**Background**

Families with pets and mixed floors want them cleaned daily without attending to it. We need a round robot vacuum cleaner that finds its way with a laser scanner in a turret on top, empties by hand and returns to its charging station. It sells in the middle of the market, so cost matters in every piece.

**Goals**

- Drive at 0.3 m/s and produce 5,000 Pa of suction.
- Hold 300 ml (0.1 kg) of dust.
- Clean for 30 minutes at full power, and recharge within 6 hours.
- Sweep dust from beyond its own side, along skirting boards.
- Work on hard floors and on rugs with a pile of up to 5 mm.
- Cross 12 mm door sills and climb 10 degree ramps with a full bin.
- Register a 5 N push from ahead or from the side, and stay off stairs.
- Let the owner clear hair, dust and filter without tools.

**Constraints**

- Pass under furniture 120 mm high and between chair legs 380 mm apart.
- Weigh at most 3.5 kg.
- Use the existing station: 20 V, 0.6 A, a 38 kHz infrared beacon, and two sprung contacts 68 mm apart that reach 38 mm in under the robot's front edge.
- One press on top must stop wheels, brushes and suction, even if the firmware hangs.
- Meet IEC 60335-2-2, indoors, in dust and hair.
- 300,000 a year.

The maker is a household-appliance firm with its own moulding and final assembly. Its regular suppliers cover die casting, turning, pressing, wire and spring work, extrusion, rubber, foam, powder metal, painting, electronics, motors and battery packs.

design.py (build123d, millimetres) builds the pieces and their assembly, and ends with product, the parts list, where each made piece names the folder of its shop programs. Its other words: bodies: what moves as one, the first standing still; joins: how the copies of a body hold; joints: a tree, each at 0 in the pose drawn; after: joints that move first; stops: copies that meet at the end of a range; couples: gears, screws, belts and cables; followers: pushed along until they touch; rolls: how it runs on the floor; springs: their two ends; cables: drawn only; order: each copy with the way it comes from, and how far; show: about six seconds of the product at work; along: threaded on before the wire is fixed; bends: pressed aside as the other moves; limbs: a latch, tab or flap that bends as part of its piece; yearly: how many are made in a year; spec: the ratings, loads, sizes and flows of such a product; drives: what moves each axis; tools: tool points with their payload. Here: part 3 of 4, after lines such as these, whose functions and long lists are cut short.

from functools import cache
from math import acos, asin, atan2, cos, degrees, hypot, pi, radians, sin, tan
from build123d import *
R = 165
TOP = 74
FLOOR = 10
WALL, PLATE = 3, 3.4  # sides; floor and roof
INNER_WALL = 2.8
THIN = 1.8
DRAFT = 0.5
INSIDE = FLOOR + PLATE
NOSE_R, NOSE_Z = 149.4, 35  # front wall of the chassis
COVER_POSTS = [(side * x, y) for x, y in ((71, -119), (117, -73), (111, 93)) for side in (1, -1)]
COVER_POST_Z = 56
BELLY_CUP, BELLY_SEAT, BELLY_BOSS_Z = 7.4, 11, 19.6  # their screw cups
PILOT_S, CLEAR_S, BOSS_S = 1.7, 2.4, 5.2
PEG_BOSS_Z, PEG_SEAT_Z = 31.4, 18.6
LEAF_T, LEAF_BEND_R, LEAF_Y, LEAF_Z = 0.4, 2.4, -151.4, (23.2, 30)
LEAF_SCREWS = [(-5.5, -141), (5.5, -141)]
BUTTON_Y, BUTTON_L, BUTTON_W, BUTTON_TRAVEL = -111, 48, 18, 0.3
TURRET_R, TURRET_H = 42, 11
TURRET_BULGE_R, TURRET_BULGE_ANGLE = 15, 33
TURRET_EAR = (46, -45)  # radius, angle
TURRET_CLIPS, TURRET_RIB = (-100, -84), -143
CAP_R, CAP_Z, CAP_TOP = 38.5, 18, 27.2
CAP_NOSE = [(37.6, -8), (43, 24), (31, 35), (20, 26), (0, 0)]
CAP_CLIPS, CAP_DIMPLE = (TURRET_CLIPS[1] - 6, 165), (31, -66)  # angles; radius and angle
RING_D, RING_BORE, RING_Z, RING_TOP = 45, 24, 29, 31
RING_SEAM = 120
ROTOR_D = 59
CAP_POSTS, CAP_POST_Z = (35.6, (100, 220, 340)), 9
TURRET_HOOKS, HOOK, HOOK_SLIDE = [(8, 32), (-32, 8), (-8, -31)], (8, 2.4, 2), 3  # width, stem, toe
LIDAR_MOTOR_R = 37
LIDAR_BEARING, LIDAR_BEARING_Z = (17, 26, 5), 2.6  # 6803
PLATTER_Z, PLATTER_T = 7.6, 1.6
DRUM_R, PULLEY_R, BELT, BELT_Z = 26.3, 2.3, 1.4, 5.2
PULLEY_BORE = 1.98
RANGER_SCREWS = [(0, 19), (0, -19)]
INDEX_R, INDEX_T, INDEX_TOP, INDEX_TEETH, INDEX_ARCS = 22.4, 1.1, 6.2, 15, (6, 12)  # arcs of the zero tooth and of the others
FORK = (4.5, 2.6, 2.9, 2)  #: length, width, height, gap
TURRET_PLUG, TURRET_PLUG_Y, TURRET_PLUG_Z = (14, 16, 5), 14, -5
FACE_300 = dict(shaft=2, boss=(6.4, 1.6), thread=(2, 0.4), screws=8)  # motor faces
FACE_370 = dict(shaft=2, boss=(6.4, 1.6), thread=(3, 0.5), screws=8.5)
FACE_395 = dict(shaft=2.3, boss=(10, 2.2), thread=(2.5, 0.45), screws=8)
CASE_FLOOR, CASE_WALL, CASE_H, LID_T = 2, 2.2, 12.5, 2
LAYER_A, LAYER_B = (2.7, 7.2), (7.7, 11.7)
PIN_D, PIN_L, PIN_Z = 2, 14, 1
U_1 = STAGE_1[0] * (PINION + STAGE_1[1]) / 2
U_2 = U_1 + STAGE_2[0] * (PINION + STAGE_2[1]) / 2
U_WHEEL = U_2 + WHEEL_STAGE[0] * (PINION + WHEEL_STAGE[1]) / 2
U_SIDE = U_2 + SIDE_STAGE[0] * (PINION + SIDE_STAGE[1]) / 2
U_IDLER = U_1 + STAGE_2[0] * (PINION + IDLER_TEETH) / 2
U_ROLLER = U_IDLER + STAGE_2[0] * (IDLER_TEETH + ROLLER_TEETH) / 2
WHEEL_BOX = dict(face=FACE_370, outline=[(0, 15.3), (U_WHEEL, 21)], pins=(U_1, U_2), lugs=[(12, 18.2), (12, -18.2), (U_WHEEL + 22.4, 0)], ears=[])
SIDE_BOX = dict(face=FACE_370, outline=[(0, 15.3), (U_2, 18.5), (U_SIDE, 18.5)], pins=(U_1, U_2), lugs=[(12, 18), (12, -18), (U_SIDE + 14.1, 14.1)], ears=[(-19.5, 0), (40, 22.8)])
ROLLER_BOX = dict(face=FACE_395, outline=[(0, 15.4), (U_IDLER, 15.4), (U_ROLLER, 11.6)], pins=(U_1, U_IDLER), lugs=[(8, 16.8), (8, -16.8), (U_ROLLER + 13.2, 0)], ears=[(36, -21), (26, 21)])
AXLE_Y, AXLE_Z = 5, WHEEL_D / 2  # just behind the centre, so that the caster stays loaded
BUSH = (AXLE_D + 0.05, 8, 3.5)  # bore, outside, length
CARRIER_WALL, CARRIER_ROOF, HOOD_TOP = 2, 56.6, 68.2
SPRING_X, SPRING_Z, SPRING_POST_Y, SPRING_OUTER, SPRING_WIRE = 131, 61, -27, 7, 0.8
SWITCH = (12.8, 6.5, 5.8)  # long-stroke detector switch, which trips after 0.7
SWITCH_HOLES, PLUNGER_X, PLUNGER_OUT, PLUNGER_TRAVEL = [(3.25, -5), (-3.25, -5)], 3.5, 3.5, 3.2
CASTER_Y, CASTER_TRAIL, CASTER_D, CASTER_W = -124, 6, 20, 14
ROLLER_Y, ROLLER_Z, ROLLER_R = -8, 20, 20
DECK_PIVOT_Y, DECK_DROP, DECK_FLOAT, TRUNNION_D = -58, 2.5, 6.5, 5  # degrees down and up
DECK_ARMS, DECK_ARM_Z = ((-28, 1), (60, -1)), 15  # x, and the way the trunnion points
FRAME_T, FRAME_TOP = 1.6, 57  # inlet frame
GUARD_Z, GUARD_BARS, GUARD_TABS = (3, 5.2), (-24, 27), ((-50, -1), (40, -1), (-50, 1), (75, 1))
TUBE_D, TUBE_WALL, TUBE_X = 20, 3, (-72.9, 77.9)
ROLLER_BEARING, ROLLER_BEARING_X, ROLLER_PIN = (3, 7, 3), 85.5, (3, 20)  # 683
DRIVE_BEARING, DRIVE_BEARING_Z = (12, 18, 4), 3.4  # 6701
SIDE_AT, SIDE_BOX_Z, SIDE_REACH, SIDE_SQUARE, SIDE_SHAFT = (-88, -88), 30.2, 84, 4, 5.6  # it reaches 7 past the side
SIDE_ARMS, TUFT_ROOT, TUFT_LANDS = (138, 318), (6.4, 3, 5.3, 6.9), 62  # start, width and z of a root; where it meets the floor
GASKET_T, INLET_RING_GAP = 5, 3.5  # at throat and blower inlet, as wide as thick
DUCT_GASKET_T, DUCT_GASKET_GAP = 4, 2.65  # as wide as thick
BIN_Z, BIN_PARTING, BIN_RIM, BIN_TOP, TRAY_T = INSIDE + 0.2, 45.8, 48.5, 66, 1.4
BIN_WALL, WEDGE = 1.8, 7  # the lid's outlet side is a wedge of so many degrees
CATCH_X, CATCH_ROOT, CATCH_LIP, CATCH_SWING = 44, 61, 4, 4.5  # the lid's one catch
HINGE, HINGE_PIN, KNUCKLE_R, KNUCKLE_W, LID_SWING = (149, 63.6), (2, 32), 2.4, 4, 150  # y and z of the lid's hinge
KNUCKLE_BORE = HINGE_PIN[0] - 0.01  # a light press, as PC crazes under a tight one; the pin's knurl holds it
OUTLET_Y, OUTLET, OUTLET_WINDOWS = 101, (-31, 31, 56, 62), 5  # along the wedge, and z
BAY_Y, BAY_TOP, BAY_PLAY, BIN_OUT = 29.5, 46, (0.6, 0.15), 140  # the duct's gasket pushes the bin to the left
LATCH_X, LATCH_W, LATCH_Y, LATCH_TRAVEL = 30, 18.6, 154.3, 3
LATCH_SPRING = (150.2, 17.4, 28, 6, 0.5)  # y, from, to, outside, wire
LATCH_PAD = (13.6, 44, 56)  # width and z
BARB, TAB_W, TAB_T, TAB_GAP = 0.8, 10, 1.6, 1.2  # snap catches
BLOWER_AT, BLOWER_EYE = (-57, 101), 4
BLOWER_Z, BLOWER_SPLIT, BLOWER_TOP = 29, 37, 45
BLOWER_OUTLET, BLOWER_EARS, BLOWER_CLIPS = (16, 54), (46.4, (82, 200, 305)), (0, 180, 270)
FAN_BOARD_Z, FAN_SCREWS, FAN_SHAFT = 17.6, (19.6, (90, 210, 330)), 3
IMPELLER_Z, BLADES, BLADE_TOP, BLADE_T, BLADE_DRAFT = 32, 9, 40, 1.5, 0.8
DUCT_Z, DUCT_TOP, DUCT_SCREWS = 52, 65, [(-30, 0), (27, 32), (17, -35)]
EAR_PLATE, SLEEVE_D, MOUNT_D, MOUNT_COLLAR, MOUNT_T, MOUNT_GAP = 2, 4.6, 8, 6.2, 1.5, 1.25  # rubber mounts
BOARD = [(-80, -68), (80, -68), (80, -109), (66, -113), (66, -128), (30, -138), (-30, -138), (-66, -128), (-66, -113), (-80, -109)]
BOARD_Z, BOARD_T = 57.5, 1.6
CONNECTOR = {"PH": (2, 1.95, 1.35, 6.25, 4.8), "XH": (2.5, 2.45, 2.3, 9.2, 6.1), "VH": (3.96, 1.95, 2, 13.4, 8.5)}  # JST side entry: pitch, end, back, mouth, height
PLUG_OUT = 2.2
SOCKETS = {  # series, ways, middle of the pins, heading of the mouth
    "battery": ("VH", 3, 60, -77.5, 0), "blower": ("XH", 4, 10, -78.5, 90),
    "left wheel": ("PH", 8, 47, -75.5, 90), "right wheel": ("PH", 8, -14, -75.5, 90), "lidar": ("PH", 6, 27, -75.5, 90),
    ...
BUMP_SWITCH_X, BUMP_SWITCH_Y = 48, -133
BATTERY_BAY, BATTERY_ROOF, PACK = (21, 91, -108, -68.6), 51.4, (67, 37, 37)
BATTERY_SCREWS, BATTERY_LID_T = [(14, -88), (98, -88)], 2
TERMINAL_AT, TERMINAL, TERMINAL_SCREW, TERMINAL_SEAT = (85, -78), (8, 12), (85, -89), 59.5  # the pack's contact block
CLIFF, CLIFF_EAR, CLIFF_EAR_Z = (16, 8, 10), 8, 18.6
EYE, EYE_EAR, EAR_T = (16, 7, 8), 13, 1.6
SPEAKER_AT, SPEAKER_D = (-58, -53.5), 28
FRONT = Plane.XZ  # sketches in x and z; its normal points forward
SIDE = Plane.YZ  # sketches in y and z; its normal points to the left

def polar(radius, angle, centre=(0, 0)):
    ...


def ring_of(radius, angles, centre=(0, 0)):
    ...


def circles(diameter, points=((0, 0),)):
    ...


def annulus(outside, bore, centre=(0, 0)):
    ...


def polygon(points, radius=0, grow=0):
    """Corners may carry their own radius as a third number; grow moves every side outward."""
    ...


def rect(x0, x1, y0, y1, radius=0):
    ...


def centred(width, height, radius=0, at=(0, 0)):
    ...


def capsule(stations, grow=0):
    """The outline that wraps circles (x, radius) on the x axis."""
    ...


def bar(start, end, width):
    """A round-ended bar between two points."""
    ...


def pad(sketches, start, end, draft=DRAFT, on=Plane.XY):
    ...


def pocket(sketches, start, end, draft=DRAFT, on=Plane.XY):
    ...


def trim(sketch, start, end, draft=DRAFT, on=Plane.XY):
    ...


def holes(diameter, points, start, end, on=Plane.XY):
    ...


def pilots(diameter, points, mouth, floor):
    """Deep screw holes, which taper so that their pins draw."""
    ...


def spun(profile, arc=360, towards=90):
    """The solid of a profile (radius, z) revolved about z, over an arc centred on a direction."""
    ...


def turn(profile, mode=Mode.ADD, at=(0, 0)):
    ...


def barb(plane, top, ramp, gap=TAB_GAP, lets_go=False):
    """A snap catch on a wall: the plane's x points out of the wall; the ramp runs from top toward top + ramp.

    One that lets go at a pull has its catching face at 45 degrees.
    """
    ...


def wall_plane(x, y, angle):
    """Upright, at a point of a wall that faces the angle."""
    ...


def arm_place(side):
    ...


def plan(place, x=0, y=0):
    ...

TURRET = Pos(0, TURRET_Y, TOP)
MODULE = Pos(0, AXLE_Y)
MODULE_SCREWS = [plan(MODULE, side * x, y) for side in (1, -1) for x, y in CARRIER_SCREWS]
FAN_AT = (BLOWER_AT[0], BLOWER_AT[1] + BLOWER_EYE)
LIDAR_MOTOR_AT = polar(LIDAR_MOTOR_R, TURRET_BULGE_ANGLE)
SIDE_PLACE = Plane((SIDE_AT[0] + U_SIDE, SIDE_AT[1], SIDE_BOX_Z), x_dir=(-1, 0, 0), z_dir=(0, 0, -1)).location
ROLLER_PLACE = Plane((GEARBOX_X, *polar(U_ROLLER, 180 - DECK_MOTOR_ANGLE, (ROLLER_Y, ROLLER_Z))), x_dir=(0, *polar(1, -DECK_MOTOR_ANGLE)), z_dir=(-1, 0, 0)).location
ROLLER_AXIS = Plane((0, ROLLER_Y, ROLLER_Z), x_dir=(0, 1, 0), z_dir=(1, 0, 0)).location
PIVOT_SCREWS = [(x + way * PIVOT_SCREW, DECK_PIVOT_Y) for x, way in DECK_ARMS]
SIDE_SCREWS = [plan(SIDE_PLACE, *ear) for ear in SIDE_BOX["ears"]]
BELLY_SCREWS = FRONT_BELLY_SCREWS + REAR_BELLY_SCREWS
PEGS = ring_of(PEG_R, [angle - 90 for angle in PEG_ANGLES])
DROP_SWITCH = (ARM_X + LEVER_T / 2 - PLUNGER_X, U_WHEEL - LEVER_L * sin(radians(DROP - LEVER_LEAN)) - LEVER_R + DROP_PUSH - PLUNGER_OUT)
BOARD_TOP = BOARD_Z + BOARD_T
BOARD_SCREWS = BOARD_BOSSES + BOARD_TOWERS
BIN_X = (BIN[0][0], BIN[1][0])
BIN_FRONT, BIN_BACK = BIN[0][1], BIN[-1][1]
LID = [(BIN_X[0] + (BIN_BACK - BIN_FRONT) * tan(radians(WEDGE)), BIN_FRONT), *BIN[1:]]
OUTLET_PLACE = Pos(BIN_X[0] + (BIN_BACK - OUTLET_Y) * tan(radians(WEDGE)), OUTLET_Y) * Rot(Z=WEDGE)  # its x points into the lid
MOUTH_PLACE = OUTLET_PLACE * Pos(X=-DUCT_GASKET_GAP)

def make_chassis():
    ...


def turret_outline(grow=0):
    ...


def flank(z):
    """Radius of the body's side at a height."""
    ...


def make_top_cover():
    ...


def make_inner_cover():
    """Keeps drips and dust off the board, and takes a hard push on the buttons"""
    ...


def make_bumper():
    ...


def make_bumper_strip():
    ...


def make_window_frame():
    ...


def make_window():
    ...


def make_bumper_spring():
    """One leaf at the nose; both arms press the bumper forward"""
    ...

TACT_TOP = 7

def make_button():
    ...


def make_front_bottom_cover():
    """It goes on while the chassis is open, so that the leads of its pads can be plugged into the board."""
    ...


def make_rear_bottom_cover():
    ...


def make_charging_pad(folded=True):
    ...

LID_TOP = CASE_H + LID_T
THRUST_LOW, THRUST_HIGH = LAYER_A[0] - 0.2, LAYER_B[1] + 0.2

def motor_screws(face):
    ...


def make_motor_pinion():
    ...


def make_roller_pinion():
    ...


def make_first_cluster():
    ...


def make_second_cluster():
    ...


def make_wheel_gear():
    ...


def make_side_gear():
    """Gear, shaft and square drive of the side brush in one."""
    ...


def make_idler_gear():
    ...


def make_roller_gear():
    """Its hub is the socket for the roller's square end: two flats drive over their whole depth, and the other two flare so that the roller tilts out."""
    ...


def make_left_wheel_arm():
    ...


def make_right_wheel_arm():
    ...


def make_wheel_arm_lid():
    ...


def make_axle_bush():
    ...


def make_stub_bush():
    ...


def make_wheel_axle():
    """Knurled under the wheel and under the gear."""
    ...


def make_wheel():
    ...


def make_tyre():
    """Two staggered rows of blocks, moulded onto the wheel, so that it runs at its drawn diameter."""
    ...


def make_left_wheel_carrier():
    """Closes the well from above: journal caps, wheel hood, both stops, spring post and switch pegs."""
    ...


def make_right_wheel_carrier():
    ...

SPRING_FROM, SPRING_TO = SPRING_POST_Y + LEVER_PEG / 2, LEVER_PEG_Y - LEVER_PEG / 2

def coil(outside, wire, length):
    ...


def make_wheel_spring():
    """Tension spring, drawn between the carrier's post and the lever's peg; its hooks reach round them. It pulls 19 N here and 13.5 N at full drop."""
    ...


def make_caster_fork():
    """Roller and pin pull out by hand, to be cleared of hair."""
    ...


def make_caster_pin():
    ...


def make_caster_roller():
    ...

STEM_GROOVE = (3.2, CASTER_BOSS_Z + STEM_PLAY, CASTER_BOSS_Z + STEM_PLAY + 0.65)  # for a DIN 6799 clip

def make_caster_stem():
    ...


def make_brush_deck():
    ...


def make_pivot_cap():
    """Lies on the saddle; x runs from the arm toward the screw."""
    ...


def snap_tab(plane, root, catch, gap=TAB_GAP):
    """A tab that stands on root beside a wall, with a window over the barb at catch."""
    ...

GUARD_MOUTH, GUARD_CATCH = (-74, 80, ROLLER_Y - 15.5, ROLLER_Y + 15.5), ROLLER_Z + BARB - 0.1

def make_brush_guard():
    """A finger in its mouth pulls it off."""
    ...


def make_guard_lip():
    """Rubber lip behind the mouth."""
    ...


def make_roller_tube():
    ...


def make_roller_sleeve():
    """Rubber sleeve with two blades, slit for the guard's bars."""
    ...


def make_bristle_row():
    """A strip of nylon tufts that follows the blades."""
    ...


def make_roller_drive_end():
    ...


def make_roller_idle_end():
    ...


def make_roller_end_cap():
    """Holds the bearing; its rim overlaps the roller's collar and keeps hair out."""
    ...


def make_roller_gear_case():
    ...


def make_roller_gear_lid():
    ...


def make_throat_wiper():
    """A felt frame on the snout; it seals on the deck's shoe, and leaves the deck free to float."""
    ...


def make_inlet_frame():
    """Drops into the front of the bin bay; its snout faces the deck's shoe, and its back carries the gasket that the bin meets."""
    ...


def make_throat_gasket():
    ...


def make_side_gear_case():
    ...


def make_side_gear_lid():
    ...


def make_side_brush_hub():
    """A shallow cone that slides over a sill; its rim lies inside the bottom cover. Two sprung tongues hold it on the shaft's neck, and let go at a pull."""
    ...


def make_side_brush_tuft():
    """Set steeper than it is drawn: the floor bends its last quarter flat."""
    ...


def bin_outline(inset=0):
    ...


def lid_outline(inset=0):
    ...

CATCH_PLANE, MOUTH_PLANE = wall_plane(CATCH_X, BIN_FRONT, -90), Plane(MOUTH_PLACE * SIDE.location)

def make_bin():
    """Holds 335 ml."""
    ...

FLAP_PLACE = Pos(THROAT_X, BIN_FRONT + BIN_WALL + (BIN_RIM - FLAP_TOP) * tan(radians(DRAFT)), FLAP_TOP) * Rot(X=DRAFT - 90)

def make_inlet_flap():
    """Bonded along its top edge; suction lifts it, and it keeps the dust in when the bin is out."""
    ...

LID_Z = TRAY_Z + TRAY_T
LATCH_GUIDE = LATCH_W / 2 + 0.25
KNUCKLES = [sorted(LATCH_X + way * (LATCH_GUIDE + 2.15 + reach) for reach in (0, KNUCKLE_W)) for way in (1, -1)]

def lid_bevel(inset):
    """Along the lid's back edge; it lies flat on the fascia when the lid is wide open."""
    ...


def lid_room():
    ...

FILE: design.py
def make_bin_lid():
    """Hinged at the back; a thumb under the lip frees its catch. Its outlet side is a wedge, which meets the duct's gasket only in the last 11 mm."""
    y0, y1 = (plan(OUTLET_PLACE, 0, along)[1] for along in OUTLET[:2])
    pitch, tab_face = (y1 - y0 + 1.6) / OUTLET_WINDOWS, TAB_GAP + TAB_T
    with BuildPart() as part:
        pad(lid_outline(), LID_Z, BIN_TOP)
        add(lid_bevel(0), mode=Mode.SUBTRACT)
        for span in KNUCKLES:
            pad(bar((BIN_BACK - 1, HINGE[1] - 4.5), HINGE, 2 * KNUCKLE_R), *span, 0, SIDE)
        add(lid_room(), mode=Mode.SUBTRACT)
        holes(KNUCKLE_BORE, [HINGE], *BIN_X, SIDE)
        add(snap_tab(CATCH_PLANE, CATCH_ROOT, BIN_PARTING))
        pad(rect(-0.8, tab_face, CATCH_ROOT, CATCH_ROOT + 2.5), -TAB_W / 2, TAB_W / 2, 0, CATCH_PLANE)
        pad(rect(tab_face - 0.6, tab_face + CATCH_LIP, BIN_PARTING - 1.6, BIN_PARTING), 0.2 - TAB_W / 2, TAB_W / 2 - 0.2, 0, CATCH_PLANE)
        pocket([rect(y0 + k * pitch, y0 + (k + 1) * pitch - 1.6, *OUTLET[2:], 1) for k in range(OUTLET_WINDOWS)], BIN_X[0], LID[0][0] + BIN_WALL, 0, SIDE)
    return part.part


FASCIA_Z = (15, BIN_TOP)


def fascia_form(inset):
    low, high = FASCIA_Z[0] - 1, FASCIA_Z[1] + 1
    return spun([(0, low), (flank(low) - inset, low), (flank(high) - inset, high), (0, high)])


def make_bin_fascia():
    """Closes the body behind the bin; it guides the latch, seats its spring and carries the lid's hinge."""
    width, low, high = LATCH_PAD
    side, seat, (pin_y, pin_z) = LATCH_GUIDE, LATCH_SPRING[1], HINGE
    with BuildPart() as ribs:
        pad([centred(2, 28, at=(x, 31)) for x in (BIN_X[0] + 5, BIN_X[1] - 12)], -R, -125, DRAFT, FRONT)
        pad([Pos(LATCH_X + way * (side + 0.9)) * rect(-1, 1, FASCIA_Z[0] + 0.2, BIN_TOP) for way in (1, -1)], -R, -BIN_BACK + 1, DRAFT, FRONT)
        pad(centred(2 * side + 1, 2.2, at=(LATCH_X, seat - 1)), -R, -BIN_BACK + 1, DRAFT, FRONT)
        pad([centred(1.6, 4, at=(LATCH_X + way * (LATCH_SPRING[3] / 2 + 1), seat + 1)) for way in (1, -1)], -R, -BIN_BACK - 0.5, DRAFT, FRONT)
        pad([centred(2.6, 35, at=(LATCH_X + way * (side - 0.9), 44)) for way in (1, -1)], -R, -LATCH_Y - 0.25, DRAFT, FRONT)
        add(fascia_form(1), mode=Mode.INTERSECT)
        pocket(bin_outline(), BIN_PARTING, BIN_Z)
        pocket(bin_outline(-0.6), BIN_PARTING - 2, TOP, 0)
        pocket(rect(BIN_BACK, pin_y, pin_z, TOP) - circles(2 * KNUCKLE_R, [HINGE]), *BIN_X, 0, SIDE)
        holes(HINGE_PIN[0] + 0.1, [HINGE], *BIN_X, SIDE)
    with BuildPart() as part:
        add(fascia_form(0))
        add(fascia_form(2.6), mode=Mode.SUBTRACT)
        trim(rect(*BIN_X, *FASCIA_Z, 1), -130, -R - 1, 0, FRONT)
        add(ribs.part)
        pocket(rect(LATCH_X - width / 2 - 0.4, LATCH_X + width / 2 + 0.4, low - LATCH_TRAVEL, high, 0.5), -R - 1, -LATCH_Y - 1, 0, FRONT)
    return part.part


def make_bin_latch():
    """Pressed down by the thumb, its hook leaves the catch under the top cover. Just below the hook it bears on the lid's hinge pin."""
    back, front, foot, pin = LATCH_Y, LATCH_Y - 2.4, BIN_BACK + 0.2, HINGE[0] + HINGE_PIN[0] / 2 + 0.1
    seat, hook = LATCH_SPRING[2], BIN_TOP + 1.7
    width, low, high = LATCH_PAD
    body = polygon([(foot, seat), (back, seat), (back, hook), (back - 0.6, hook), (front - 0.8, hook - 2.2), (pin, HINGE[1] + 0.6), (pin, HINGE[1] - 0.8), (front, HINGE[1] - 2.8), (front, 45), (foot, 45), (foot, 43), (front, 43), (front, seat + 2.2), (foot, seat + 2.2)])
    thumb = polygon([(back - 1, 49), (158.4, 49), (158.4, low), (160.4, low), (160.4, low + 1), (161.6, low + 2), (161.6, low + 3), (160.4, low + 4), (160.4, high), (158.4, high), (158.4, 51.4), (back - 1, 51.4)])
    with BuildPart() as part:
        for way in (1, -1):
            pad(body, LATCH_X, LATCH_X + way * LATCH_W / 2, DRAFT, SIDE)
            pad(thumb, LATCH_X, LATCH_X + way * width / 2, DRAFT, SIDE)
        pad(circles(3.6, [(LATCH_X, LATCH_SPRING[0])]), seat + 1, seat - 3, 3)
    return part.part


def make_latch_spring():
    _, low, high, outside, wire = LATCH_SPRING
    return coil(outside, wire, high - low)


# ---------------------------------------------------------------- blower

def scroll_outline(inset=0):
    """Round about an eye that lies off centre, with a tangential outlet toward +y."""
    x0, end = BLOWER_OUTLET
    r = TURRET_R - inset
    tongue = degrees(acos((x0 + inset) / r))
    with BuildSketch() as sketch:
        with BuildLine():
            ThreePointArc(*ring_of(r, (tongue, 220, 360)))
            Polyline((r, 0), (r, end + max(2 * inset, 0)), (x0 + inset, end + max(2 * inset, 0)), polar(r, tongue))
        make_face()
        fillet(sketch.vertices().sort_by_distance((*polar(r, tongue), 0))[0], 1 + inset)
    return sketch.sketch


def clip_plane(angle):
    return wall_plane(*polar(TURRET_R, angle), angle)


def make_blower_base():
    floor, eye = BLOWER_Z + EAR_PLATE, (0, BLOWER_EYE)
    with BuildPart() as part:
        pad(scroll_outline(-0.1), BLOWER_Z, BLOWER_SPLIT, 1)
        pad([bar(polar(TURRET_R - 2, angle), polar(BLOWER_EARS[0], angle), 9.6) for angle in BLOWER_EARS[1]], BLOWER_Z, floor, 0)
        add([barb(clip_plane(angle), BLOWER_SPLIT - 4, 2.3) for angle in BLOWER_CLIPS])
        pocket(scroll_outline(2.2), BLOWER_SPLIT, floor, 1)
        # a collar and three bosses carry the motor's board
        pad([circles(36, [eye]), circles(BOSS_S, ring_of(*FAN_SCREWS, eye))], BLOWER_Z, FAN_BOARD_Z, 0.8)
        pocket(circles(32.2, [eye]), FAN_BOARD_Z, floor, 0.8)
        pilots(PILOT_S, ring_of(*FAN_SCREWS, eye), FAN_BOARD_Z, BLOWER_Z)
        holes(MOUNT_COLLAR, ring_of(*BLOWER_EARS), BLOWER_Z, floor)
    return part.part


NECK_D, NECK_TOP, RING_SEAT_Z = 33, BLOWER_TOP + 5, DUCT_Z - INLET_RING_GAP


def make_blower_scroll():
    eye = (0, BLOWER_EYE)
    screws = [plan(Pos(*eye), *at) for at in DUCT_SCREWS]
    with BuildPart() as part:
        pad(scroll_outline(), BLOWER_SPLIT, BLOWER_TOP, 1)
        pocket(scroll_outline(2.2), BLOWER_SPLIT, BLOWER_TOP - 2, 1)
        # the raised seat of the inlet ring, cored from below, and the neck that centres the ring
        pad(circles(NECK_D + 2 * GASKET_T + 1.6, [eye]), BLOWER_TOP, RING_SEAT_Z, 1)
        pocket(circles(NECK_D + 2 * GASKET_T - 2.4, [eye]), BLOWER_TOP - 2, RING_SEAT_Z - 2, 1)
        pad(circles(NECK_D, [eye]), RING_SEAT_Z, NECK_TOP, 0)
        pad(circles(NECK_D, [eye]), RING_SEAT_Z, BLOWER_TOP - 2, 1)
        pad(circles(BOSS_S, screws), BLOWER_TOP, DUCT_Z, 0.8)
        for angle in BLOWER_CLIPS:
            add(snap_tab(clip_plane(angle), BLOWER_TOP - 2, BLOWER_SPLIT - 4))
            pad(rect(-1, TAB_GAP + TAB_T, BLOWER_TOP - 2, BLOWER_TOP), -TAB_W / 2, TAB_W / 2, 0, clip_plane(angle))
        pocket(circles(NECK_D - 4.2, [eye]), NECK_TOP, BLOWER_TOP - 2, 1)
        pilots(PILOT_S, screws, DUCT_Z, BLOWER_TOP - 0.5)
    return part.part


IMPELLER_BORE, BLADE_FOOT = FAN_SHAFT - 0.02, IMPELLER_Z + 1.4


def blades(width):
    """Backward curved; the impeller turns anticlockwise, seen from above."""
    with BuildSketch() as blade:
        SlotArc(Edge.make_three_point_arc(polar(14.6, -2), polar(21.4, -35), polar(ROTOR_D / 2 - 2, -55)), width)
    return [Rot(Z=k * 360 / BLADES) * blade.sketch for k in range(BLADES)]


def make_impeller():
    with BuildPart() as part:
        turn([(0, IMPELLER_Z), (ROTOR_D / 2, IMPELLER_Z), (ROTOR_D / 2, BLADE_FOOT), (4.2, BLADE_FOOT), (3.2, BLADE_TOP), (0, BLADE_TOP)])
        pad(blades(BLADE_T), BLADE_FOOT, BLADE_TOP + 0.5, BLADE_DRAFT)
        holes(IMPELLER_BORE, [(0, 0)], IMPELLER_Z, BLADE_TOP)
    return part.part


def make_impeller_shroud():
    """Its grooves fit the blades' drafted tips and centre it for welding.

    The raised land at its rim is stock for balancing: once the wheel is on its motor, it is milled there to ISO 21940 G6.3.
    """
    top = BLADE_TOP + 1.7
    with BuildPart() as part:
        turn([(12.4, BLADE_TOP, 0.5), (ROTOR_D / 2, BLADE_TOP), (ROTOR_D / 2, top + 0.6), (ROTOR_D / 2 - 3, top + 0.6), (ROTOR_D / 2 - 3.6, top), (13.8, top, 0.6), (13.7, NECK_TOP - 3.5), (12.5, NECK_TOP - 3.5)])
        pocket(blades(BLADE_T - 2 * (BLADE_TOP - BLADE_FOOT) * tan(radians(BLADE_DRAFT)) + 0.01), BLADE_TOP, BLADE_TOP + 0.5, 0)
    return part.part


def make_inlet_ring():
    """Foam, squeezed between the scroll and the duct."""
    with BuildPart() as part:
        pad(annulus(NECK_D + 2 * GASKET_T, NECK_D), 0, GASKET_T, 0)
    return part.part


MOUTH_HALF = OUTLET[1] + DUCT_GASKET_T


def duct_outline(inset=0):
    r = 23 - inset
    with BuildSketch() as sketch:
        with BuildLine():
            ThreePointArc(*ring_of(r, (102, 180, 248), FAN_AT))
            Polyline(polar(r, 248, FAN_AT), *(plan(MOUTH_PLACE, 2 * inset, way * (MOUTH_HALF - inset / 2)) for way in (-1, 1)), polar(r, 102, FAN_AT))
        make_face()
    return sketch.sketch


def make_suction_duct():
    floor, screws = DUCT_Z + THIN, [plan(Pos(*FAN_AT), *at) for at in DUCT_SCREWS]
    with BuildPart() as part:
        pad(duct_outline(), DUCT_Z, DUCT_TOP, 0.8)
        pad([Pos(*FAN_AT) * bar((0.6 * x, 0.6 * y), (x, y), 6.4) for x, y in DUCT_SCREWS], DUCT_Z, floor, 0)
        pocket(duct_outline(THIN), DUCT_TOP, floor, 0.8)
        # sill and jambs back the whole gasket
        pad(MOUTH_PLACE * rect(-THIN, 0, 1 - MOUTH_HALF, MOUTH_HALF - 1), DUCT_Z, OUTLET[2], 0.8)
        pad([MOUTH_PLACE * rect(-THIN, 0, *sorted((way * OUTLET[1], way * (MOUTH_HALF - 1)))) for way in (1, -1)], DUCT_Z, DUCT_TOP, 0.8)
        holes(RING_BORE + 2, [FAN_AT], DUCT_Z, floor)
        holes(CLEAR_S, screws, DUCT_Z, floor)
    return part.part


def make_duct_lid():
    with BuildPart() as part:
        pad(duct_outline(), DUCT_TOP, DUCT_TOP + THIN, 0)
        pad(Pos(*FAN_AT) * (annulus(41.8, 39.4) & rect(-30, -4, -30, 30)), DUCT_TOP, OUTLET[3], 0)
        pad(MOUTH_PLACE * rect(-THIN, 0, *OUTLET[:2]), DUCT_TOP, OUTLET[3], 0)
    return part.part


def make_duct_gasket():
    """Foam frame between the duct's mouth and the wedge of the bin's lid."""
    y0, y1, z0, z1 = OUTLET
    with BuildPart() as part:
        pad(rect(y0 - DUCT_GASKET_T, y1 + DUCT_GASKET_T, z0 - DUCT_GASKET_T, z1 + DUCT_GASKET_T, 2) - rect(*OUTLET, 1), 0, DUCT_GASKET_T, 0)
    return part.part


def make_blower_mount():
    """One under and one over each ear; the chassis's sleeve sets their squeeze. The ear's face is z = 0."""
    bore, collar, flange = SLEEVE_D / 2, MOUNT_COLLAR / 2, MOUNT_D / 2
    with BuildPart() as part:
        turn([(bore, -0.9), (collar, -0.9), (collar, 0), (flange, 0), (flange, MOUNT_T), (bore, MOUNT_T)])
    return part.part


# ---------------------------------------------------------------- turret

HOOK_Z = -PLATE - 0.1


def hook_windows():
    """Over the hooks' toes."""
    return [Pos(*at) * rect(-HOOK[0] / 2, HOOK[0] / 2, 0, HOOK_SLIDE - 0.3) for at in TURRET_HOOKS]


def index_teeth():
    """Their leading edges are evenly spaced; the one short tooth marks straight ahead."""
    ring = annulus(2 * INDEX_R + INDEX_T, 2 * INDEX_R - INDEX_T)
    return [Rot(Z=k * 360 / INDEX_TEETH - 90) * (ring & polygon([(0, 0), *ring_of(TURRET_R, (0, INDEX_ARCS[k > 0]))])) for k in range(INDEX_TEETH)]

def make_turret_base():
    """Three hooks slide under the top cover, and the ear's screw locks them: the turret comes off from outside, and unplugs under its floor."""
    bore, _, width = LIDAR_BEARING
    posts, ear, (hook_w, stem, toe) = ring_of(*CAP_POSTS), polar(*TURRET_EAR), HOOK
    with BuildPart() as part:
        pad(turret_outline(), 0, TURRET_H, 1)
        pad(polygon([polar(TURRET_R - 2, TURRET_EAR[1] - 13), (*polar(TURRET_EAR[0] + 7, TURRET_EAR[1]), 3.2), polar(TURRET_R - 2, TURRET_EAR[1] + 13)]), 0, 3, 0)
        # rim clips and rib
        for angle in TURRET_CLIPS:
            pad(Rot(Z=angle) * rect(TURRET_R - 1, TURRET_R + 1.6, -5, 5, 0.6), 0, TURRET_H - 1, 1)
            pocket(Rot(Z=angle) * rect(TURRET_R + 0.3, TURRET_R + 3, -3.4, 3.4), TURRET_H, TURRET_H - 5, 1)
        pad(Rot(Z=TURRET_RIB) * rect(TURRET_R - 1, TURRET_R + 1.8, -1, 1), 0, TURRET_H - 3, 1)
        pocket(turret_outline(-THIN - 0.1), TURRET_H, THIN, 1)
        # spindle, index teeth, the connector's seat, hooks, screw wells, motor seat
        turn([(0, 0), (bore / 2 + 1.2, 0), (bore / 2 + 1, LIDAR_BEARING_Z), (bore / 2 - 0.05, LIDAR_BEARING_Z), (bore / 2 - 0.05, LIDAR_BEARING_Z + 2.8), (bore / 2 - 0.3, LIDAR_BEARING_Z + width - 0.6), (0, LIDAR_BEARING_Z + width - 0.6)])
        pocket(circles(13.4), PLATTER_Z, THIN, 1)
        pad(index_teeth(), THIN, INDEX_TOP, 0.8)
        for way in (1, -1):
            pad(centred(2, TURRET_PLUG[1] / 2, at=(way * (TURRET_PLUG[0] / 2 - 2), TURRET_PLUG_Y - TURRET_PLUG[1] / 4)), 0, TURRET_PLUG_Z, 1)
        pad([Pos(*at) * rect(-hook_w / 2, hook_w / 2, -stem, HOOK_SLIDE - 0.3) for at in TURRET_HOOKS], 0, HOOK_Z - toe, 1)
        pocket(hook_windows(), THIN, HOOK_Z, 0)
        pad(circles(9.6, posts), 1, CAP_POST_Z, 1)
        pocket(circles(5.6, posts), 0, CAP_POST_Z - THIN, 1)
        holes(CLEAR_S, posts + [ear], 0, CAP_POST_Z)
        holes(6.6, [(0, 0), LIDAR_MOTOR_AT], 0, THIN)
        holes(2.2, LIDAR_MOTOR_SCREWS, 0, THIN)
    return part.part


LIDAR_MOTOR_HOLES = ring_of(FACE_300["screws"], (TURRET_BULGE_ANGLE + 60, TURRET_BULGE_ANGLE - 60))
LIDAR_MOTOR_SCREWS = [plan(Pos(*LIDAR_MOTOR_AT), *at) for at in LIDAR_MOTOR_HOLES]


def cap_form(inset):
    """The scroll-shaped cover, or that form set in by so much."""
    low, top = CAP_Z - bool(inset), CAP_TOP - inset
    with BuildPart() as nose:
        pad(polygon([(*point, radius) for point, radius in zip(CAP_NOSE, (0, 6.5 - inset, 5.5 - inset, 0, 0))], grow=-inset), low, top - 0.05, 2)
        fillet(nose.faces().sort_by(Axis.Z)[-1].edges(), 4.4 - inset)
    with BuildPart() as part:
        turn([(0, low), (CAP_R - inset, low), (CAP_R - 0.3 - inset, top, 5 - inset), (0, top)])
        add(nose.part)
        turn([(0, top - 1), (RING_D / 2 + 1.4 - inset, top - 1), (RING_D / 2 + 1 - inset, RING_Z - inset), (0, RING_Z - inset)])
    return part.part


def make_turret_cap():
    posts = ring_of(*CAP_POSTS)
    with BuildPart() as stems:
        pad(circles(5.2, posts), CAP_TOP, CAP_Z, 0.8)
        add(cap_form(THIN / 2), mode=Mode.INTERSECT)
        pad(circles(4.9, posts), CAP_Z, CAP_POST_Z, 0.8)
    with BuildPart() as part:
        add(cap_form(0))
        add(cap_form(THIN), mode=Mode.SUBTRACT)
        add(stems.part)
        pad([Rot(Z=angle) * rect(CAP_R - 1, CAP_R + 1.3, -4, 4, 0.5) for angle in CAP_CLIPS], CAP_Z, CAP_Z + 2.6, 0)
        pocket([Rot(Z=angle) * rect(CAP_R + 0.3, CAP_R + 2, -2.6, 2.6) for angle in CAP_CLIPS], CAP_Z + 2.6, CAP_Z + 1, 0)
        pocket(circles(2.6, [polar(*CAP_DIMPLE)]), CAP_TOP, CAP_TOP - 0.4, 45)
        holes(RING_BORE + 3, [(0, 0)], CAP_Z, RING_Z)
        pilots(PILOT_S, posts, CAP_POST_Z, CAP_TOP - 4)
    return part.part


def make_turret_ring():
    bore, groove = RING_BORE / 2, 17.5
    with BuildPart() as part:
        turn([(bore + 0.1, RING_Z - 4.5), (bore + 1.35, RING_Z - 4.5), (bore + 1.45, RING_Z), (RING_D / 2, RING_Z), (RING_D / 2, RING_Z + 0.9), (RING_D / 2 - 0.8, RING_TOP), (groove + 0.5, RING_TOP), (groove + 0.4, RING_TOP - 0.5),
              (groove - 0.4, RING_TOP - 0.5), (groove - 0.5, RING_TOP), (bore, RING_TOP)])
        holes(1.8, ring_of(bore + 2.2, (65, 205, 290)), RING_TOP - 0.6, RING_TOP)
        pocket(Rot(Z=RING_SEAM) * rect(bore - 1, groove, -0.4, 0.4), RING_TOP, RING_TOP - 0.5, 0)
    return part.part


PLATTER_TOP = PLATTER_Z + PLATTER_T


def make_lidar_platter():
    """Turntable with the bearing's seat and the belt groove"""
    _, seat, width = LIDAR_BEARING
    low, r, lip = LIDAR_BEARING_Z + 0.4, seat / 2 + 0.05, DRUM_R + 1.1
    with BuildPart() as part:
        turn([(3, PLATTER_Z + 0.3), (r - 2, PLATTER_Z + 0.3), (r - 1.8, PLATTER_Z), (r, PLATTER_Z), (r, PLATTER_Z - 2.8), (r + 0.3, low), (r + 1.8, low), (r + 1.9, PLATTER_Z),
              (DRUM_R - 1.6, PLATTER_Z), (DRUM_R - 1.5, low), (lip - 0.1, low), (lip, BELT_Z - 1.1), (DRUM_R, BELT_Z - 0.8), (DRUM_R, BELT_Z + 0.8), (lip, BELT_Z + 1.1), (lip + 0.1, PLATTER_Z), (ROTOR_D / 2, PLATTER_Z), (ROTOR_D / 2, PLATTER_TOP), (3, PLATTER_TOP)])
        pad(annulus(ROTOR_D - 3.2, ROTOR_D - 5.6), PLATTER_TOP, PLATTER_TOP + 1.2, 0)
        pad(circles(BOSS_S - 0.4, RANGER_SCREWS), PLATTER_Z, low + 0.4, 1)
        pilots(PILOT_S, RANGER_SCREWS, PLATTER_TOP, low)
        pocket(centred(FORK[0] + 0.1, FORK[1] + 0.1, at=(INDEX_R - 0.05, 0)), PLATTER_Z, PLATTER_TOP, 0)  # the index sensor hangs through
    return part.part


def make_lidar_hood():
    """The stepped, clear rotor; it passes the laser's light."""
    r, top, wall = ROTOR_D / 2, CAP_TOP - 3.6, 1.4
    with BuildPart() as part:
        turn([(r, PLATTER_TOP), (r - 0.2, top - 2.4, 1.6), (19, top - 2.4), (17.5, top), (0, top), (0, top - wall), (16.8, top - wall), (18.3, top - 2.4 - wall), (r - 0.2 - wall, top - 2.4 - wall), (r - wall, PLATTER_TOP)])
        pocket(centred(1, 2, at=(0, -r - 0.6)), top, PLATTER_TOP, 1)  # a seam, between the two lenses
    return part.part


def make_lidar_pulley():
    low, high, lip = BELT_Z - 2.2, BELT_Z + 2.2, PULLEY_R + 1.1
    with BuildPart() as part:
        turn([(PULLEY_BORE / 2, low), (lip, low), (lip, BELT_Z - 1.1), (PULLEY_R, BELT_Z - 0.8), (PULLEY_R, BELT_Z + 0.8), (lip, BELT_Z + 1.1), (lip, high), (PULLEY_BORE / 2, high)])
    return part.part


# ---------------------------------------------------------------- electrics and bought parts

def make_main_board():
    with BuildPart() as part:
        pad(polygon(BOARD), 0, BOARD_T, 0)
        holes(CLEAR_S, BOARD_SCREWS, 0, BOARD_T)
        holes(1.7, [plan(SOCKET_PLACES["battery"], k * CONNECTOR["VH"][0]) for k in (-1, 0, 1)], 0, BOARD_T)
    return part.part


PACK_AT = (sum(BATTERY_BAY[:2]) / 2, sum(BATTERY_BAY[2:]) / 2, FLOOR + BATTERY_LID_T + 1)
PACK_PAD = (48, 28, 2)


def make_connector(series, ways):
    """A side-entry socket with its keyed plug in it; the lead leaves toward -y."""
    pitch, end, back, mouth, height = CONNECTOR[series]
    half = pitch * (ways - 1) / 2 + end
    with BuildPart() as part:
        pad(rect(-half, half, -mouth, back), 0, height, 0)
        pad(rect(0.5 - half, half - 0.5, -mouth - PLUG_OUT, -mouth), 0.4, height - 0.6, 0)
        pad([centred(0.8, PLUG_OUT, at=(way * (half - 1.6), -mouth - PLUG_OUT / 2)) for way in (1, -1)], height - 0.6, height, 0)
    return part.part


def make_battery_pack():
    """Four 18650 cells, two on two, in a sleeve; the cap at one end has the contact plates on top."""
    length, width, height = PACK
    with BuildPart() as part:
        pad(rect(-width / 2, width / 2, 0, height, 9.2), -length / 2, length / 2, 0, SIDE)
        pad(centred(9, width, 1.5, (length / 2 - 4.5, 0)), height / 2, height, 0)
    return part.part


TERMINAL_TOP, TERMINAL_PITCH = 55.5, 3.6


def make_battery_terminal():
    """Its three sprung contacts press on the pack, so the pack drops out with no plug to pull."""
    pack_top, ear = PACK_AT[2] + PACK[2], (0, TERMINAL_SCREW[1] - TERMINAL_AT[1])
    with BuildPart() as part:
        pad(centred(*TERMINAL, 0.5), BATTERY_ROOF, TERMINAL_TOP, 0)
        pad([centred(3, 2, at=(0, k * TERMINAL_PITCH)) for k in (-1, 0, 1)], BATTERY_ROOF, pack_top, 0)
        pad(centred(5.6, 2.4, at=(0, -TERMINAL[1] / 2 - 0.6)), TERMINAL_TOP - 1, TERMINAL_SEAT + EAR_T, 0)
        pad(bar((0, ear[1] + 2), ear, 5.6), TERMINAL_SEAT, TERMINAL_SEAT + EAR_T, 0)
        holes(CLEAR_S, [ear], TERMINAL_SEAT, TERMINAL_SEAT + EAR_T)
    return part.part


def make_battery_pad():
    with BuildPart() as part:
        pad(centred(*PACK_PAD[:2], 2), 0, PACK_PAD[2], 0)
    return part.part


def motor_can(diameter, length, face, screws=None):
    """Front face on z = 0, shaft toward +z."""
    bore, (boss, height) = face["shaft"] / 2 + 0.03, face["boss"]
    with BuildPart() as part:
        turn([(bore, height), (boss / 2, height), (boss / 2, 0), (diameter / 2, 0, 0.8), (diameter / 2, -length, 0.5), (bore, -length)])
        holes(face["thread"][0], screws or motor_screws(face), 0, -4.5)
        pad([centred(2.4, 0.5, at=(0, way * diameter / 3)) for way in (1, -1)], -length, -length - 2, 0)
    return part.part


def motor_shaft(length, out, face):
    r = face["shaft"] / 2
    with BuildPart() as part:
        turn([(0, -length), (r, -length), (r, out - 0.3), (r - 0.3, out), (0, out)])
    return part.part


WHEEL_MOTOR, ROLLER_MOTOR, SIDE_MOTOR, LIDAR_MOTOR = (24.4, 30.8), (27.7, 47), (24.4, 21), (24.4, 12.4)


def make_wheel_motor():
    length = WHEEL_MOTOR[1]
    with BuildPart() as part:
        add(motor_can(*WHEEL_MOTOR, FACE_370))
        pad(annulus(24, 4), -length - 1, -length - 2.4, 0)  # encoder board
        pad(centred(3.4, 11, at=(9.4, 0)), -length - 2.4, -length - 6, 0)  # its socket
    return part.part


def make_wheel_motor_rotor():
    length = WHEEL_MOTOR[1]
    with BuildPart() as part:
        add(motor_shaft(length + 4, LAYER_A[1], FACE_370))
        pad(circles(14), -length - 3.2, -length - 6, 0)  # encoder magnet
    return part.part


def make_roller_motor():
    return motor_can(*ROLLER_MOTOR, FACE_395)


def make_roller_motor_rotor():
    return motor_shaft(ROLLER_MOTOR[1] + 1, LAYER_A[1], FACE_395)


def make_side_motor():
    return motor_can(*SIDE_MOTOR, FACE_370)


def make_side_motor_rotor():
    return motor_shaft(SIDE_MOTOR[1] + 1, LAYER_A[1], FACE_370)


def make_lidar_motor():
    return motor_can(*LIDAR_MOTOR, FACE_300, LIDAR_MOTOR_HOLES)


def make_lidar_motor_rotor():
    return motor_shaft(LIDAR_MOTOR[1], BELT_Z + 2.2, FACE_300)


def make_blower_motor():
    """Stator, bearing tube and driver board."""
    with BuildPart() as part:
        pad(circles(49), FAN_BOARD_Z - 1.6, FAN_BOARD_Z, 0)
        turn([(0, FAN_BOARD_Z), (5, FAN_BOARD_Z), (5, FAN_BOARD_Z + 2), (11, FAN_BOARD_Z + 2), (11, BLOWER_Z - 1), (4, BLOWER_Z - 1), (4, BLOWER_Z), (0, BLOWER_Z)])
        pad(centred(10, 5, at=(0, -22)), FAN_BOARD_Z, FAN_BOARD_Z + 4.5, 0)  # socket
        holes(FAN_SHAFT + 0.06, [(0, 0)], FAN_BOARD_Z, BLOWER_Z)
        holes(CLEAR_S, ring_of(*FAN_SCREWS), FAN_BOARD_Z - 2, FAN_BOARD_Z)
    return part.part


def make_blower_motor_rotor():
    """Shaft and magnet bell."""
    low, top, shaft = FAN_BOARD_Z + 1.4, BLOWER_Z + 1.4, FAN_SHAFT / 2
    with BuildPart() as part:
        turn([(0, FAN_BOARD_Z + 0.5), (shaft, FAN_BOARD_Z + 0.5), (shaft, BLOWER_Z + 0.2), (11.5, BLOWER_Z + 0.2), (11.5, low), (14, low), (14, top), (3.5, top), (3.5, IMPELLER_Z), (shaft, IMPELLER_Z), (shaft, BLADE_TOP), (0, BLADE_TOP)])
    return part.part


def make_ranging_module():
    """Laser, line camera and processor."""
    with BuildPart() as part:
        pad(centred(38, 24, 3), PLATTER_TOP, PLATTER_TOP + 10, 0)
        pad(bar(*RANGER_SCREWS, 7), PLATTER_TOP, PLATTER_TOP + 1.4, 0)
        pad(circles(7, [(x, PLATTER_TOP + 5.3) for x in (-12, 12)]), 11, 18, 0, FRONT)
        holes(CLEAR_S, RANGER_SCREWS, PLATTER_TOP, PLATTER_TOP + 2)
    return part.part


def make_index_sensor():
    """A photo-interrupter under a small carrier; it straddles the index teeth, and gives the ranging module its bearing and speed."""
    length, width, height, gap = FORK
    with BuildPart() as part:
        pad(centred(length, width, 0.3, (INDEX_R - 0.05, 0)), PLATTER_Z - height, PLATTER_TOP, 0)
        pad(centred(length + 1, 7, 0.5, (INDEX_R, 0)), PLATTER_TOP, PLATTER_TOP + 1, 0)
        pocket(centred(gap, width + 1, at=(INDEX_R - 0.05, 0)), PLATTER_Z - height, INDEX_TOP + 0.6, 0)
    return part.part


def make_turret_connector():
    """Wire to wire, mated: the turret's half is bonded to its base, and the harness's half leaves toward +y."""
    width, length, height = TURRET_PLUG
    with BuildPart() as part:
        pad(rect(-width / 2, width / 2, -length / 2, length / 2 - 4), 0, -height, 0)
        pad(rect(0.5 - width / 2, width / 2 - 0.5, 0, length / 2), -0.5, 0.5 - height, 0)
        pad(rect(-2, 2, 1, length / 2), 0.5 - height, -height - 0.8, 0)  # latch
    return part.part


def make_coupler_coil():
    with BuildPart() as part:
        pad(annulus(12, 5), 0, 2.7, 0)
    return part.part


def make_lidar_belt():
    wheels = [(0, DRUM_R), (LIDAR_MOTOR_R, PULLEY_R)]
    with BuildPart() as part:
        pad(Rot(Z=TURRET_BULGE_ANGLE) * (capsule(wheels, BELT) - capsule(wheels)), BELT_Z - BELT / 2, BELT_Z + BELT / 2, 0)
    return part.part


def make_microswitch():
    """Lies on z = 0; the plunger's face is y = 0."""
    length, depth, height = SWITCH
    with BuildPart() as part:
        pad(rect(-length / 2, length / 2, -depth, 0), 0, height, 0)
        pad([centred(0.9, 3.4, at=(x, -depth - 1.6)) for x in (-5, 0, 5)], height / 2 - 0.25, height / 2 + 0.25, 0)
        holes(2, SWITCH_HOLES, 0, height)
        pocket(centred(1.5, 2.9, at=(PLUNGER_X, height / 2)), 0, 0.7 + PLUNGER_TRAVEL, 0, FRONT)
    return part.part


def make_microswitch_plunger():
    with BuildPart() as part:
        pad(centred(1.4, 2.8, at=(PLUNGER_X, SWITCH[2] / 2)), -PLUNGER_OUT, 0.7, 0, FRONT)
    return part.part


def make_button_switch():
    with BuildPart() as part:
        pad(centred(6, 6), 0, 3.5, 0)
        holes(3.56, [(0, 0)], 1.5 - BUTTON_TRAVEL, 3.5)
    return part.part


def make_button_switch_plunger():
    with BuildPart() as part:
        pad(circles(3.5), 1.5, TACT_TOP, 0)
    return part.part


def make_cliff_sensor():
    """Infrared pair that looks down through the floor."""
    width, depth, height = CLIFF
    with BuildPart() as part:
        pad(centred(width, depth, 1), INSIDE, INSIDE + height, 0)
        pad(centred(width - 3, depth - 3, 1), FLOOR, INSIDE, 0)
        pad(bar((0, 0), (0, CLIFF_EAR), 5.6), CLIFF_EAR_Z, CLIFF_EAR_Z + EAR_T, 0)
        holes(CLEAR_S, [(0, CLIFF_EAR)], CLIFF_EAR_Z, CLIFF_EAR_Z + 2)
    return part.part


def make_infrared_eye():
    """The housing of the dock receiver and of the wall sensor; it looks toward -y."""
    with BuildPart() as part:
        pad(centred(*EYE[:2], 1), 0, EYE[2], 0)
        pad(bar((0, 0), (EYE_EAR, 0), 5.6), 0, EAR_T, 0)
        pad(circles(4.6, [(-4, 4), (4, 4)]), 3, 5.5, 0, FRONT)
        holes(CLEAR_S, [(EYE_EAR, 0)], 0, 2)
    return part.part


def make_speaker():
    with BuildPart() as part:
        turn([(0, 1.5), (11, 0.6), (12, 0), (SPEAKER_D / 2, 0), (SPEAKER_D / 2, 2.6), (8, 3.6), (8, 5.4), (0, 5.4)])
    return part.part


def pan_screw(diameter, length, head, height, point):
    """Cross-recessed pan head; the face that bears is z = 0."""
    r = diameter / 2
    tip = (0.2 * r, -length) if point else (0.76 * r, -length)
    with BuildPart() as part:
        turn([(0, -length), tip, (r, -length + (point or 0.3)), (r, 0), (head / 2, 0), (head / 2, 0.55 * height), (0.33 * head, height), (0, height)])
        pocket([centred(0.52 * head, 0.13 * head), centred(0.13 * head, 0.52 * head)], height, 0.4 * height, 0)
    return part.part


def make_small_screw(length=6.5):
    return pan_screw(2.2, length, 4.2, 1.83, 1.76)


def make_large_screw():
    return pan_screw(2.9, 9.5, 5.5, 2.41, 2.32)


def make_motor_screw():
    return pan_screw(3, 5, 5.6, 2.4, 0)


def make_roller_motor_screw():
    return pan_screw(2.5, 5, 5, 2.1, 0)


def make_mount_washer():
    with BuildPart() as part:
        pad(annulus(6, 2.7), 0, 0.5, 0)
    return part.part


def make_lidar_motor_screw():
    return pan_screw(2, 4, 4, 1.6, 0)


def make_dowel(diameter, length):
    r, edge = diameter / 2, diameter / 10
    with BuildPart() as part:
        turn([(0, 0), (r - edge, 0), (r, edge), (r, length - edge), (r - edge, length), (0, length)])
    return part.part


def make_bearing_ring(sizes, inner):
    bore, outside, width = sizes
    middle = bore + 0.32 * (outside - bore)
    with BuildPart() as part:
        pad(annulus(middle, bore) if inner else annulus(outside, middle + 0.04), 0, width, 0)
    return part.part


def make_stem_clip():
    with BuildPart() as part:
        pad(annulus(7, STEM_GROOVE[0]) - polygon([(0, -1.35), (1.2, -1.35), (4, -2.2), (4, 2.2), (1.2, 1.35), (0, 1.35)]), 0, 0.6, 0)
    return part.part


# ---------------------------------------------------------------- assembly

SIDES = (1, -1)  # left, right
ARMS = [arm_place(side) for side in SIDES]
GEARBOXES = [*((arm, WHEEL_BOX) for arm in ARMS), (SIDE_PLACE, SIDE_BOX), (ROLLER_PLACE, ROLLER_BOX)]
UPWARD = Rot(X=180)  # a screw that is driven from below
DROP_SWITCHES = [MODULE * Pos(*DROP_SWITCH, CARRIER_ROOF), MODULE * Pos(-DROP_SWITCH[0], DROP_SWITCH[1], CARRIER_ROOF + SWITCH[2]) * Rot(Y=180)]
BUMP_SWITCHES = [Pos(side * BUMP_SWITCH_X + PLUNGER_X, BUMP_SWITCH_Y, BOARD_TOP) * Rot(Z=180) for side in SIDES]
BUTTONS = [Pos(side * BUTTON_L / 4, BUTTON_Y, BOARD_TOP) * Rot(Z=90 - side * 90) for side in SIDES]
CASTER, FAN, SIDE_BRUSH = Pos(0, CASTER_Y), Pos(*FAN_AT), Pos(*SIDE_AT)
CASTER_AXLE = Pos(0, CASTER_Y + CASTER_TRAIL, CASTER_D / 2) * Rot(Y=90)
LIDAR_DRIVE = TURRET * Pos(*LIDAR_MOTOR_AT)
SOCKET_PLACES = {name: Pos(x, y, BOARD_TOP) * Rot(Z=heading + 90) for name, (_, _, x, y, heading) in SOCKETS.items()}
SOCKET_KINDS = [socket[:2] for socket in SOCKETS.values()]
OUTLET_X = BLOWER_AT[0] + (BLOWER_OUTLET[0] + TURRET_R) / 2


def connectors(series, ways):
    connector = make_connector(series, ways)
    return [place * connector for place, kind in zip(SOCKET_PLACES.values(), SOCKET_KINDS) if kind == (series, ways)]


if __name__ == "__main__":
    small, board_screw, long_small, large = make_small_screw(), make_small_screw(8), make_small_screw(9.5), make_large_screw()
    motor_screw, lidar_motor_screw, gear_pin = make_motor_screw(), make_lidar_motor_screw(), make_dowel(PIN_D, PIN_L)
    pinion, first_cluster, second_cluster, wheel_gear = make_motor_pinion(), make_first_cluster(), make_second_cluster(), make_wheel_gear()
    arm_lid, bush, axle, wheel, tyre = make_wheel_arm_lid(), make_axle_bush(), make_wheel_axle(), make_wheel(), make_tyre()
    wheel_motor, wheel_rotor, wheel_spring = make_wheel_motor(), make_wheel_motor_rotor(), make_wheel_spring()
    switch, plunger, button, tact, tact_plunger = make_microswitch(), make_microswitch_plunger(), make_button(), make_button_switch(), make_button_switch_plunger()
    contact, cliff, eye, pivot_cap, bristles = make_charging_pad(), make_cliff_sensor(), make_infrared_eye(), make_pivot_cap(), make_bristle_row()
    tuft, mount, washer, coupler = make_side_brush_tuft(), make_blower_mount(), make_mount_washer(), make_coupler_coil()
    roller_motor_screw, stub_bush = make_roller_motor_screw(), make_stub_bush()
    assembly = Compound(children=[
        Location() * make_chassis(),  # Chassis-1
        Location() * make_top_cover(),  # Top cover-1
        Location() * make_inner_cover(),  # Inner cover-1
        *[Pos(*at, COVER_POST_Z - WALL) * UPWARD * large for at in COVER_POSTS],  # Cover screw
        Location() * make_front_bottom_cover(),  # Front bottom cover-1
        Location() * make_rear_bottom_cover(),  # Rear bottom cover-1
        *[Pos(*at, BELLY_SEAT) * UPWARD * small for at in BELLY_SCREWS],  # Bottom screw
        Location() * make_bumper(),  # Bumper-1
        Location() * make_bumper_strip(),  # Bumper strip-1
        *[Pos(*at, PEG_SEAT_Z) * UPWARD * long_small for at in PEGS],  # Strip screw
        Location() * make_window_frame(),  # Window frame-1
        Location() * make_window(),  # Window-1
        Location() * make_bumper_spring(),  # Bumper spring-1
        *[Pos(*at, NOSE_Z + LEAF_T) * small for at in LEAF_SCREWS],  # Spring screw
        *[place * button for place in BUTTONS],  # Button
        # wheel modules
        ARMS[0] * make_left_wheel_arm(),  # Left wheel arm-1
        ARMS[1] * make_right_wheel_arm(),  # Right wheel arm-1
        *[arm * arm_lid for arm in ARMS],  # Wheel arm lid
        *[arm * wheel_motor for arm in ARMS],  # Wheel motor
        *[arm * wheel_rotor for arm in ARMS],  # Wheel motor rotor
        *[arm * Pos(U_WHEEL, 0) * wheel_gear for arm in ARMS],  # Wheel gear
        *[arm * Pos(U_WHEEL, 0, THRUST_LOW - BUSH[2]) * bush for arm in ARMS],  # Axle bush
        *[place * Pos(u, 0, THRUST_HIGH) * stub_bush for place, u in zip([*ARMS, ROLLER_PLACE], (U_WHEEL, U_WHEEL, U_ROLLER))],  # Stub bush
        *[arm * Pos(U_WHEEL, 0) * axle for arm in ARMS],  # Wheel axle
        *[arm * Pos(U_WHEEL, 0) * wheel for arm in ARMS],  # Wheel
        *[arm * Pos(U_WHEEL, 0) * tyre for arm in ARMS],  # Tyre
        MODULE * make_left_wheel_carrier(),  # Left wheel carrier-1
        MODULE * make_right_wheel_carrier(),  # Right wheel carrier-1
        *[Pos(*at, AXLE_Z + WALL) * large for at in MODULE_SCREWS],  # Carrier screw
        *[MODULE * Pos(side * SPRING_X, SPRING_FROM, SPRING_Z) * Rot(X=-90) * wheel_spring for side in SIDES],  # Wheel spring
        *[place * switch for place in DROP_SWITCHES],  # Drop switch
        *[place * plunger for place in DROP_SWITCHES],  # Drop switch plunger
        # pieces that the gearboxes share
        *[place * pinion for place, _ in GEARBOXES[:3]],  # Motor pinion
        *[place * Pos(U_1, 0) * first_cluster for place, _ in GEARBOXES],  # First cluster gear
        *[place * Pos(U_2, 0) * second_cluster for place, _ in GEARBOXES[:3]],  # Second cluster gear
        *[place * Pos(u, 0, PIN_Z) * gear_pin for place, box in GEARBOXES for u in box["pins"]],  # Gear pin
        *[place * Pos(*at, CASE_FLOOR) * motor_screw for place, _ in GEARBOXES[:3] for at in motor_screws(FACE_370)],  # Motor screw
        *[place * Pos(*at, LID_TOP) * small for place, box in GEARBOXES for at in box["lugs"]],  # Lid screw
        # caster
        CASTER * make_caster_fork(),  # Caster fork-1
        CASTER * make_caster_stem(),  # Caster stem-1
        CASTER * Pos(Z=STEM_GROOVE[1]) * make_stem_clip(),  # Stem clip-1
        CASTER_AXLE * make_caster_roller(),  # Caster roller-1
        CASTER_AXLE * make_caster_pin(),  # Caster pin-1
        # brush deck and roller
        Location() * make_brush_deck(),  # Brush deck-1
        *[Pos(x, DECK_PIVOT_Y, ROLLER_Z) * Rot(Z=90 - way * 90) * pivot_cap for x, way in DECK_ARMS],  # Pivot cap
        *[Pos(*at, ROLLER_Z + INNER_WALL) * large for at in PIVOT_SCREWS],  # Pivot screw
        Location() * make_brush_guard(),  # Brush guard-1
        Pos(GUARD_MOUTH[0], GUARD_MOUTH[3] + 0.6, GUARD_Z[0]) * make_guard_lip(),  # Guard lip-1
        Location() * make_throat_wiper(),  # Throat wiper-1
        Location() * make_inlet_frame(),  # Inlet frame-1
        FRONT.offset(-BAY_Y - FRAME_T - GASKET_T).location * make_throat_gasket(),  # Throat gasket-1
        ROLLER_PLACE * make_roller_gear_case(),  # Roller gear case-1
        ROLLER_PLACE * make_roller_gear_lid(),  # Roller gear lid-1
        *[ROLLER_PLACE * Pos(*at, CASE_FLOOR) * small for at in ROLLER_BOX["ears"]],  # Deck screw
        ROLLER_PLACE * make_roller_motor(),  # Roller motor-1
        ROLLER_PLACE * make_roller_motor_rotor(),  # Roller motor rotor-1
        *[ROLLER_PLACE * Pos(*at, CASE_FLOOR) * roller_motor_screw for at in motor_screws(FACE_395)],  # Roller motor screw
        ROLLER_PLACE * make_roller_pinion(),  # Roller pinion-1
        ROLLER_PLACE * Pos(U_IDLER, 0) * make_idler_gear(),  # Idler gear-1
        ROLLER_PLACE * Pos(U_ROLLER, 0) * make_roller_gear(),  # Roller gear-1
        ROLLER_PLACE * Pos(U_ROLLER, 0, DRIVE_BEARING_Z) * make_bearing_ring(DRIVE_BEARING, True),  # Drive bearing inner ring-1
        ROLLER_PLACE * Pos(U_ROLLER, 0, DRIVE_BEARING_Z) * make_bearing_ring(DRIVE_BEARING, False),  # Drive bearing outer ring-1
        ROLLER_AXIS * make_roller_tube(),  # Roller tube-1
        ROLLER_AXIS * make_roller_sleeve(),  # Roller sleeve-1
        *[ROLLER_AXIS * Rot(Z=angle) * bristles for angle in (90, 270)],  # Bristle row
        ROLLER_AXIS * make_roller_drive_end(),  # Roller drive end-1
        ROLLER_AXIS * make_roller_idle_end(),  # Roller idle end-1
        ROLLER_AXIS * Pos(Z=TUBE_X[1] - 8.6) * make_dowel(*ROLLER_PIN),  # Roller pin-1
        ROLLER_AXIS * make_roller_end_cap(),  # Roller end cap-1
        ROLLER_AXIS * Pos(Z=ROLLER_BEARING_X) * make_bearing_ring(ROLLER_BEARING, True),  # Roller bearing inner ring-1
        ROLLER_AXIS * Pos(Z=ROLLER_BEARING_X) * make_bearing_ring(ROLLER_BEARING, False),  # Roller bearing outer ring-1
        # side brush
        SIDE_PLACE * make_side_gear_case(),  # Side gear case-1
        SIDE_PLACE * make_side_gear_lid(),  # Side gear lid-1
        *[Pos(*at, SIDE_BOX_Z) * large for at in SIDE_SCREWS],  # Side gearbox screw
        SIDE_PLACE * make_side_motor(),  # Side motor-1
        SIDE_PLACE * make_side_motor_rotor(),  # Side motor rotor-1
        SIDE_PLACE * Pos(U_SIDE, 0) * make_side_gear(),  # Side gear-1
        SIDE_BRUSH * make_side_brush_hub(),  # Side brush hub-1
        *[SIDE_BRUSH * Rot(Z=angle) * tuft for angle in SIDE_ARMS],  # Side brush tuft
        # bin
        Location() * make_bin(),  # Bin-1
        FLAP_PLACE * make_inlet_flap(),  # Inlet flap-1
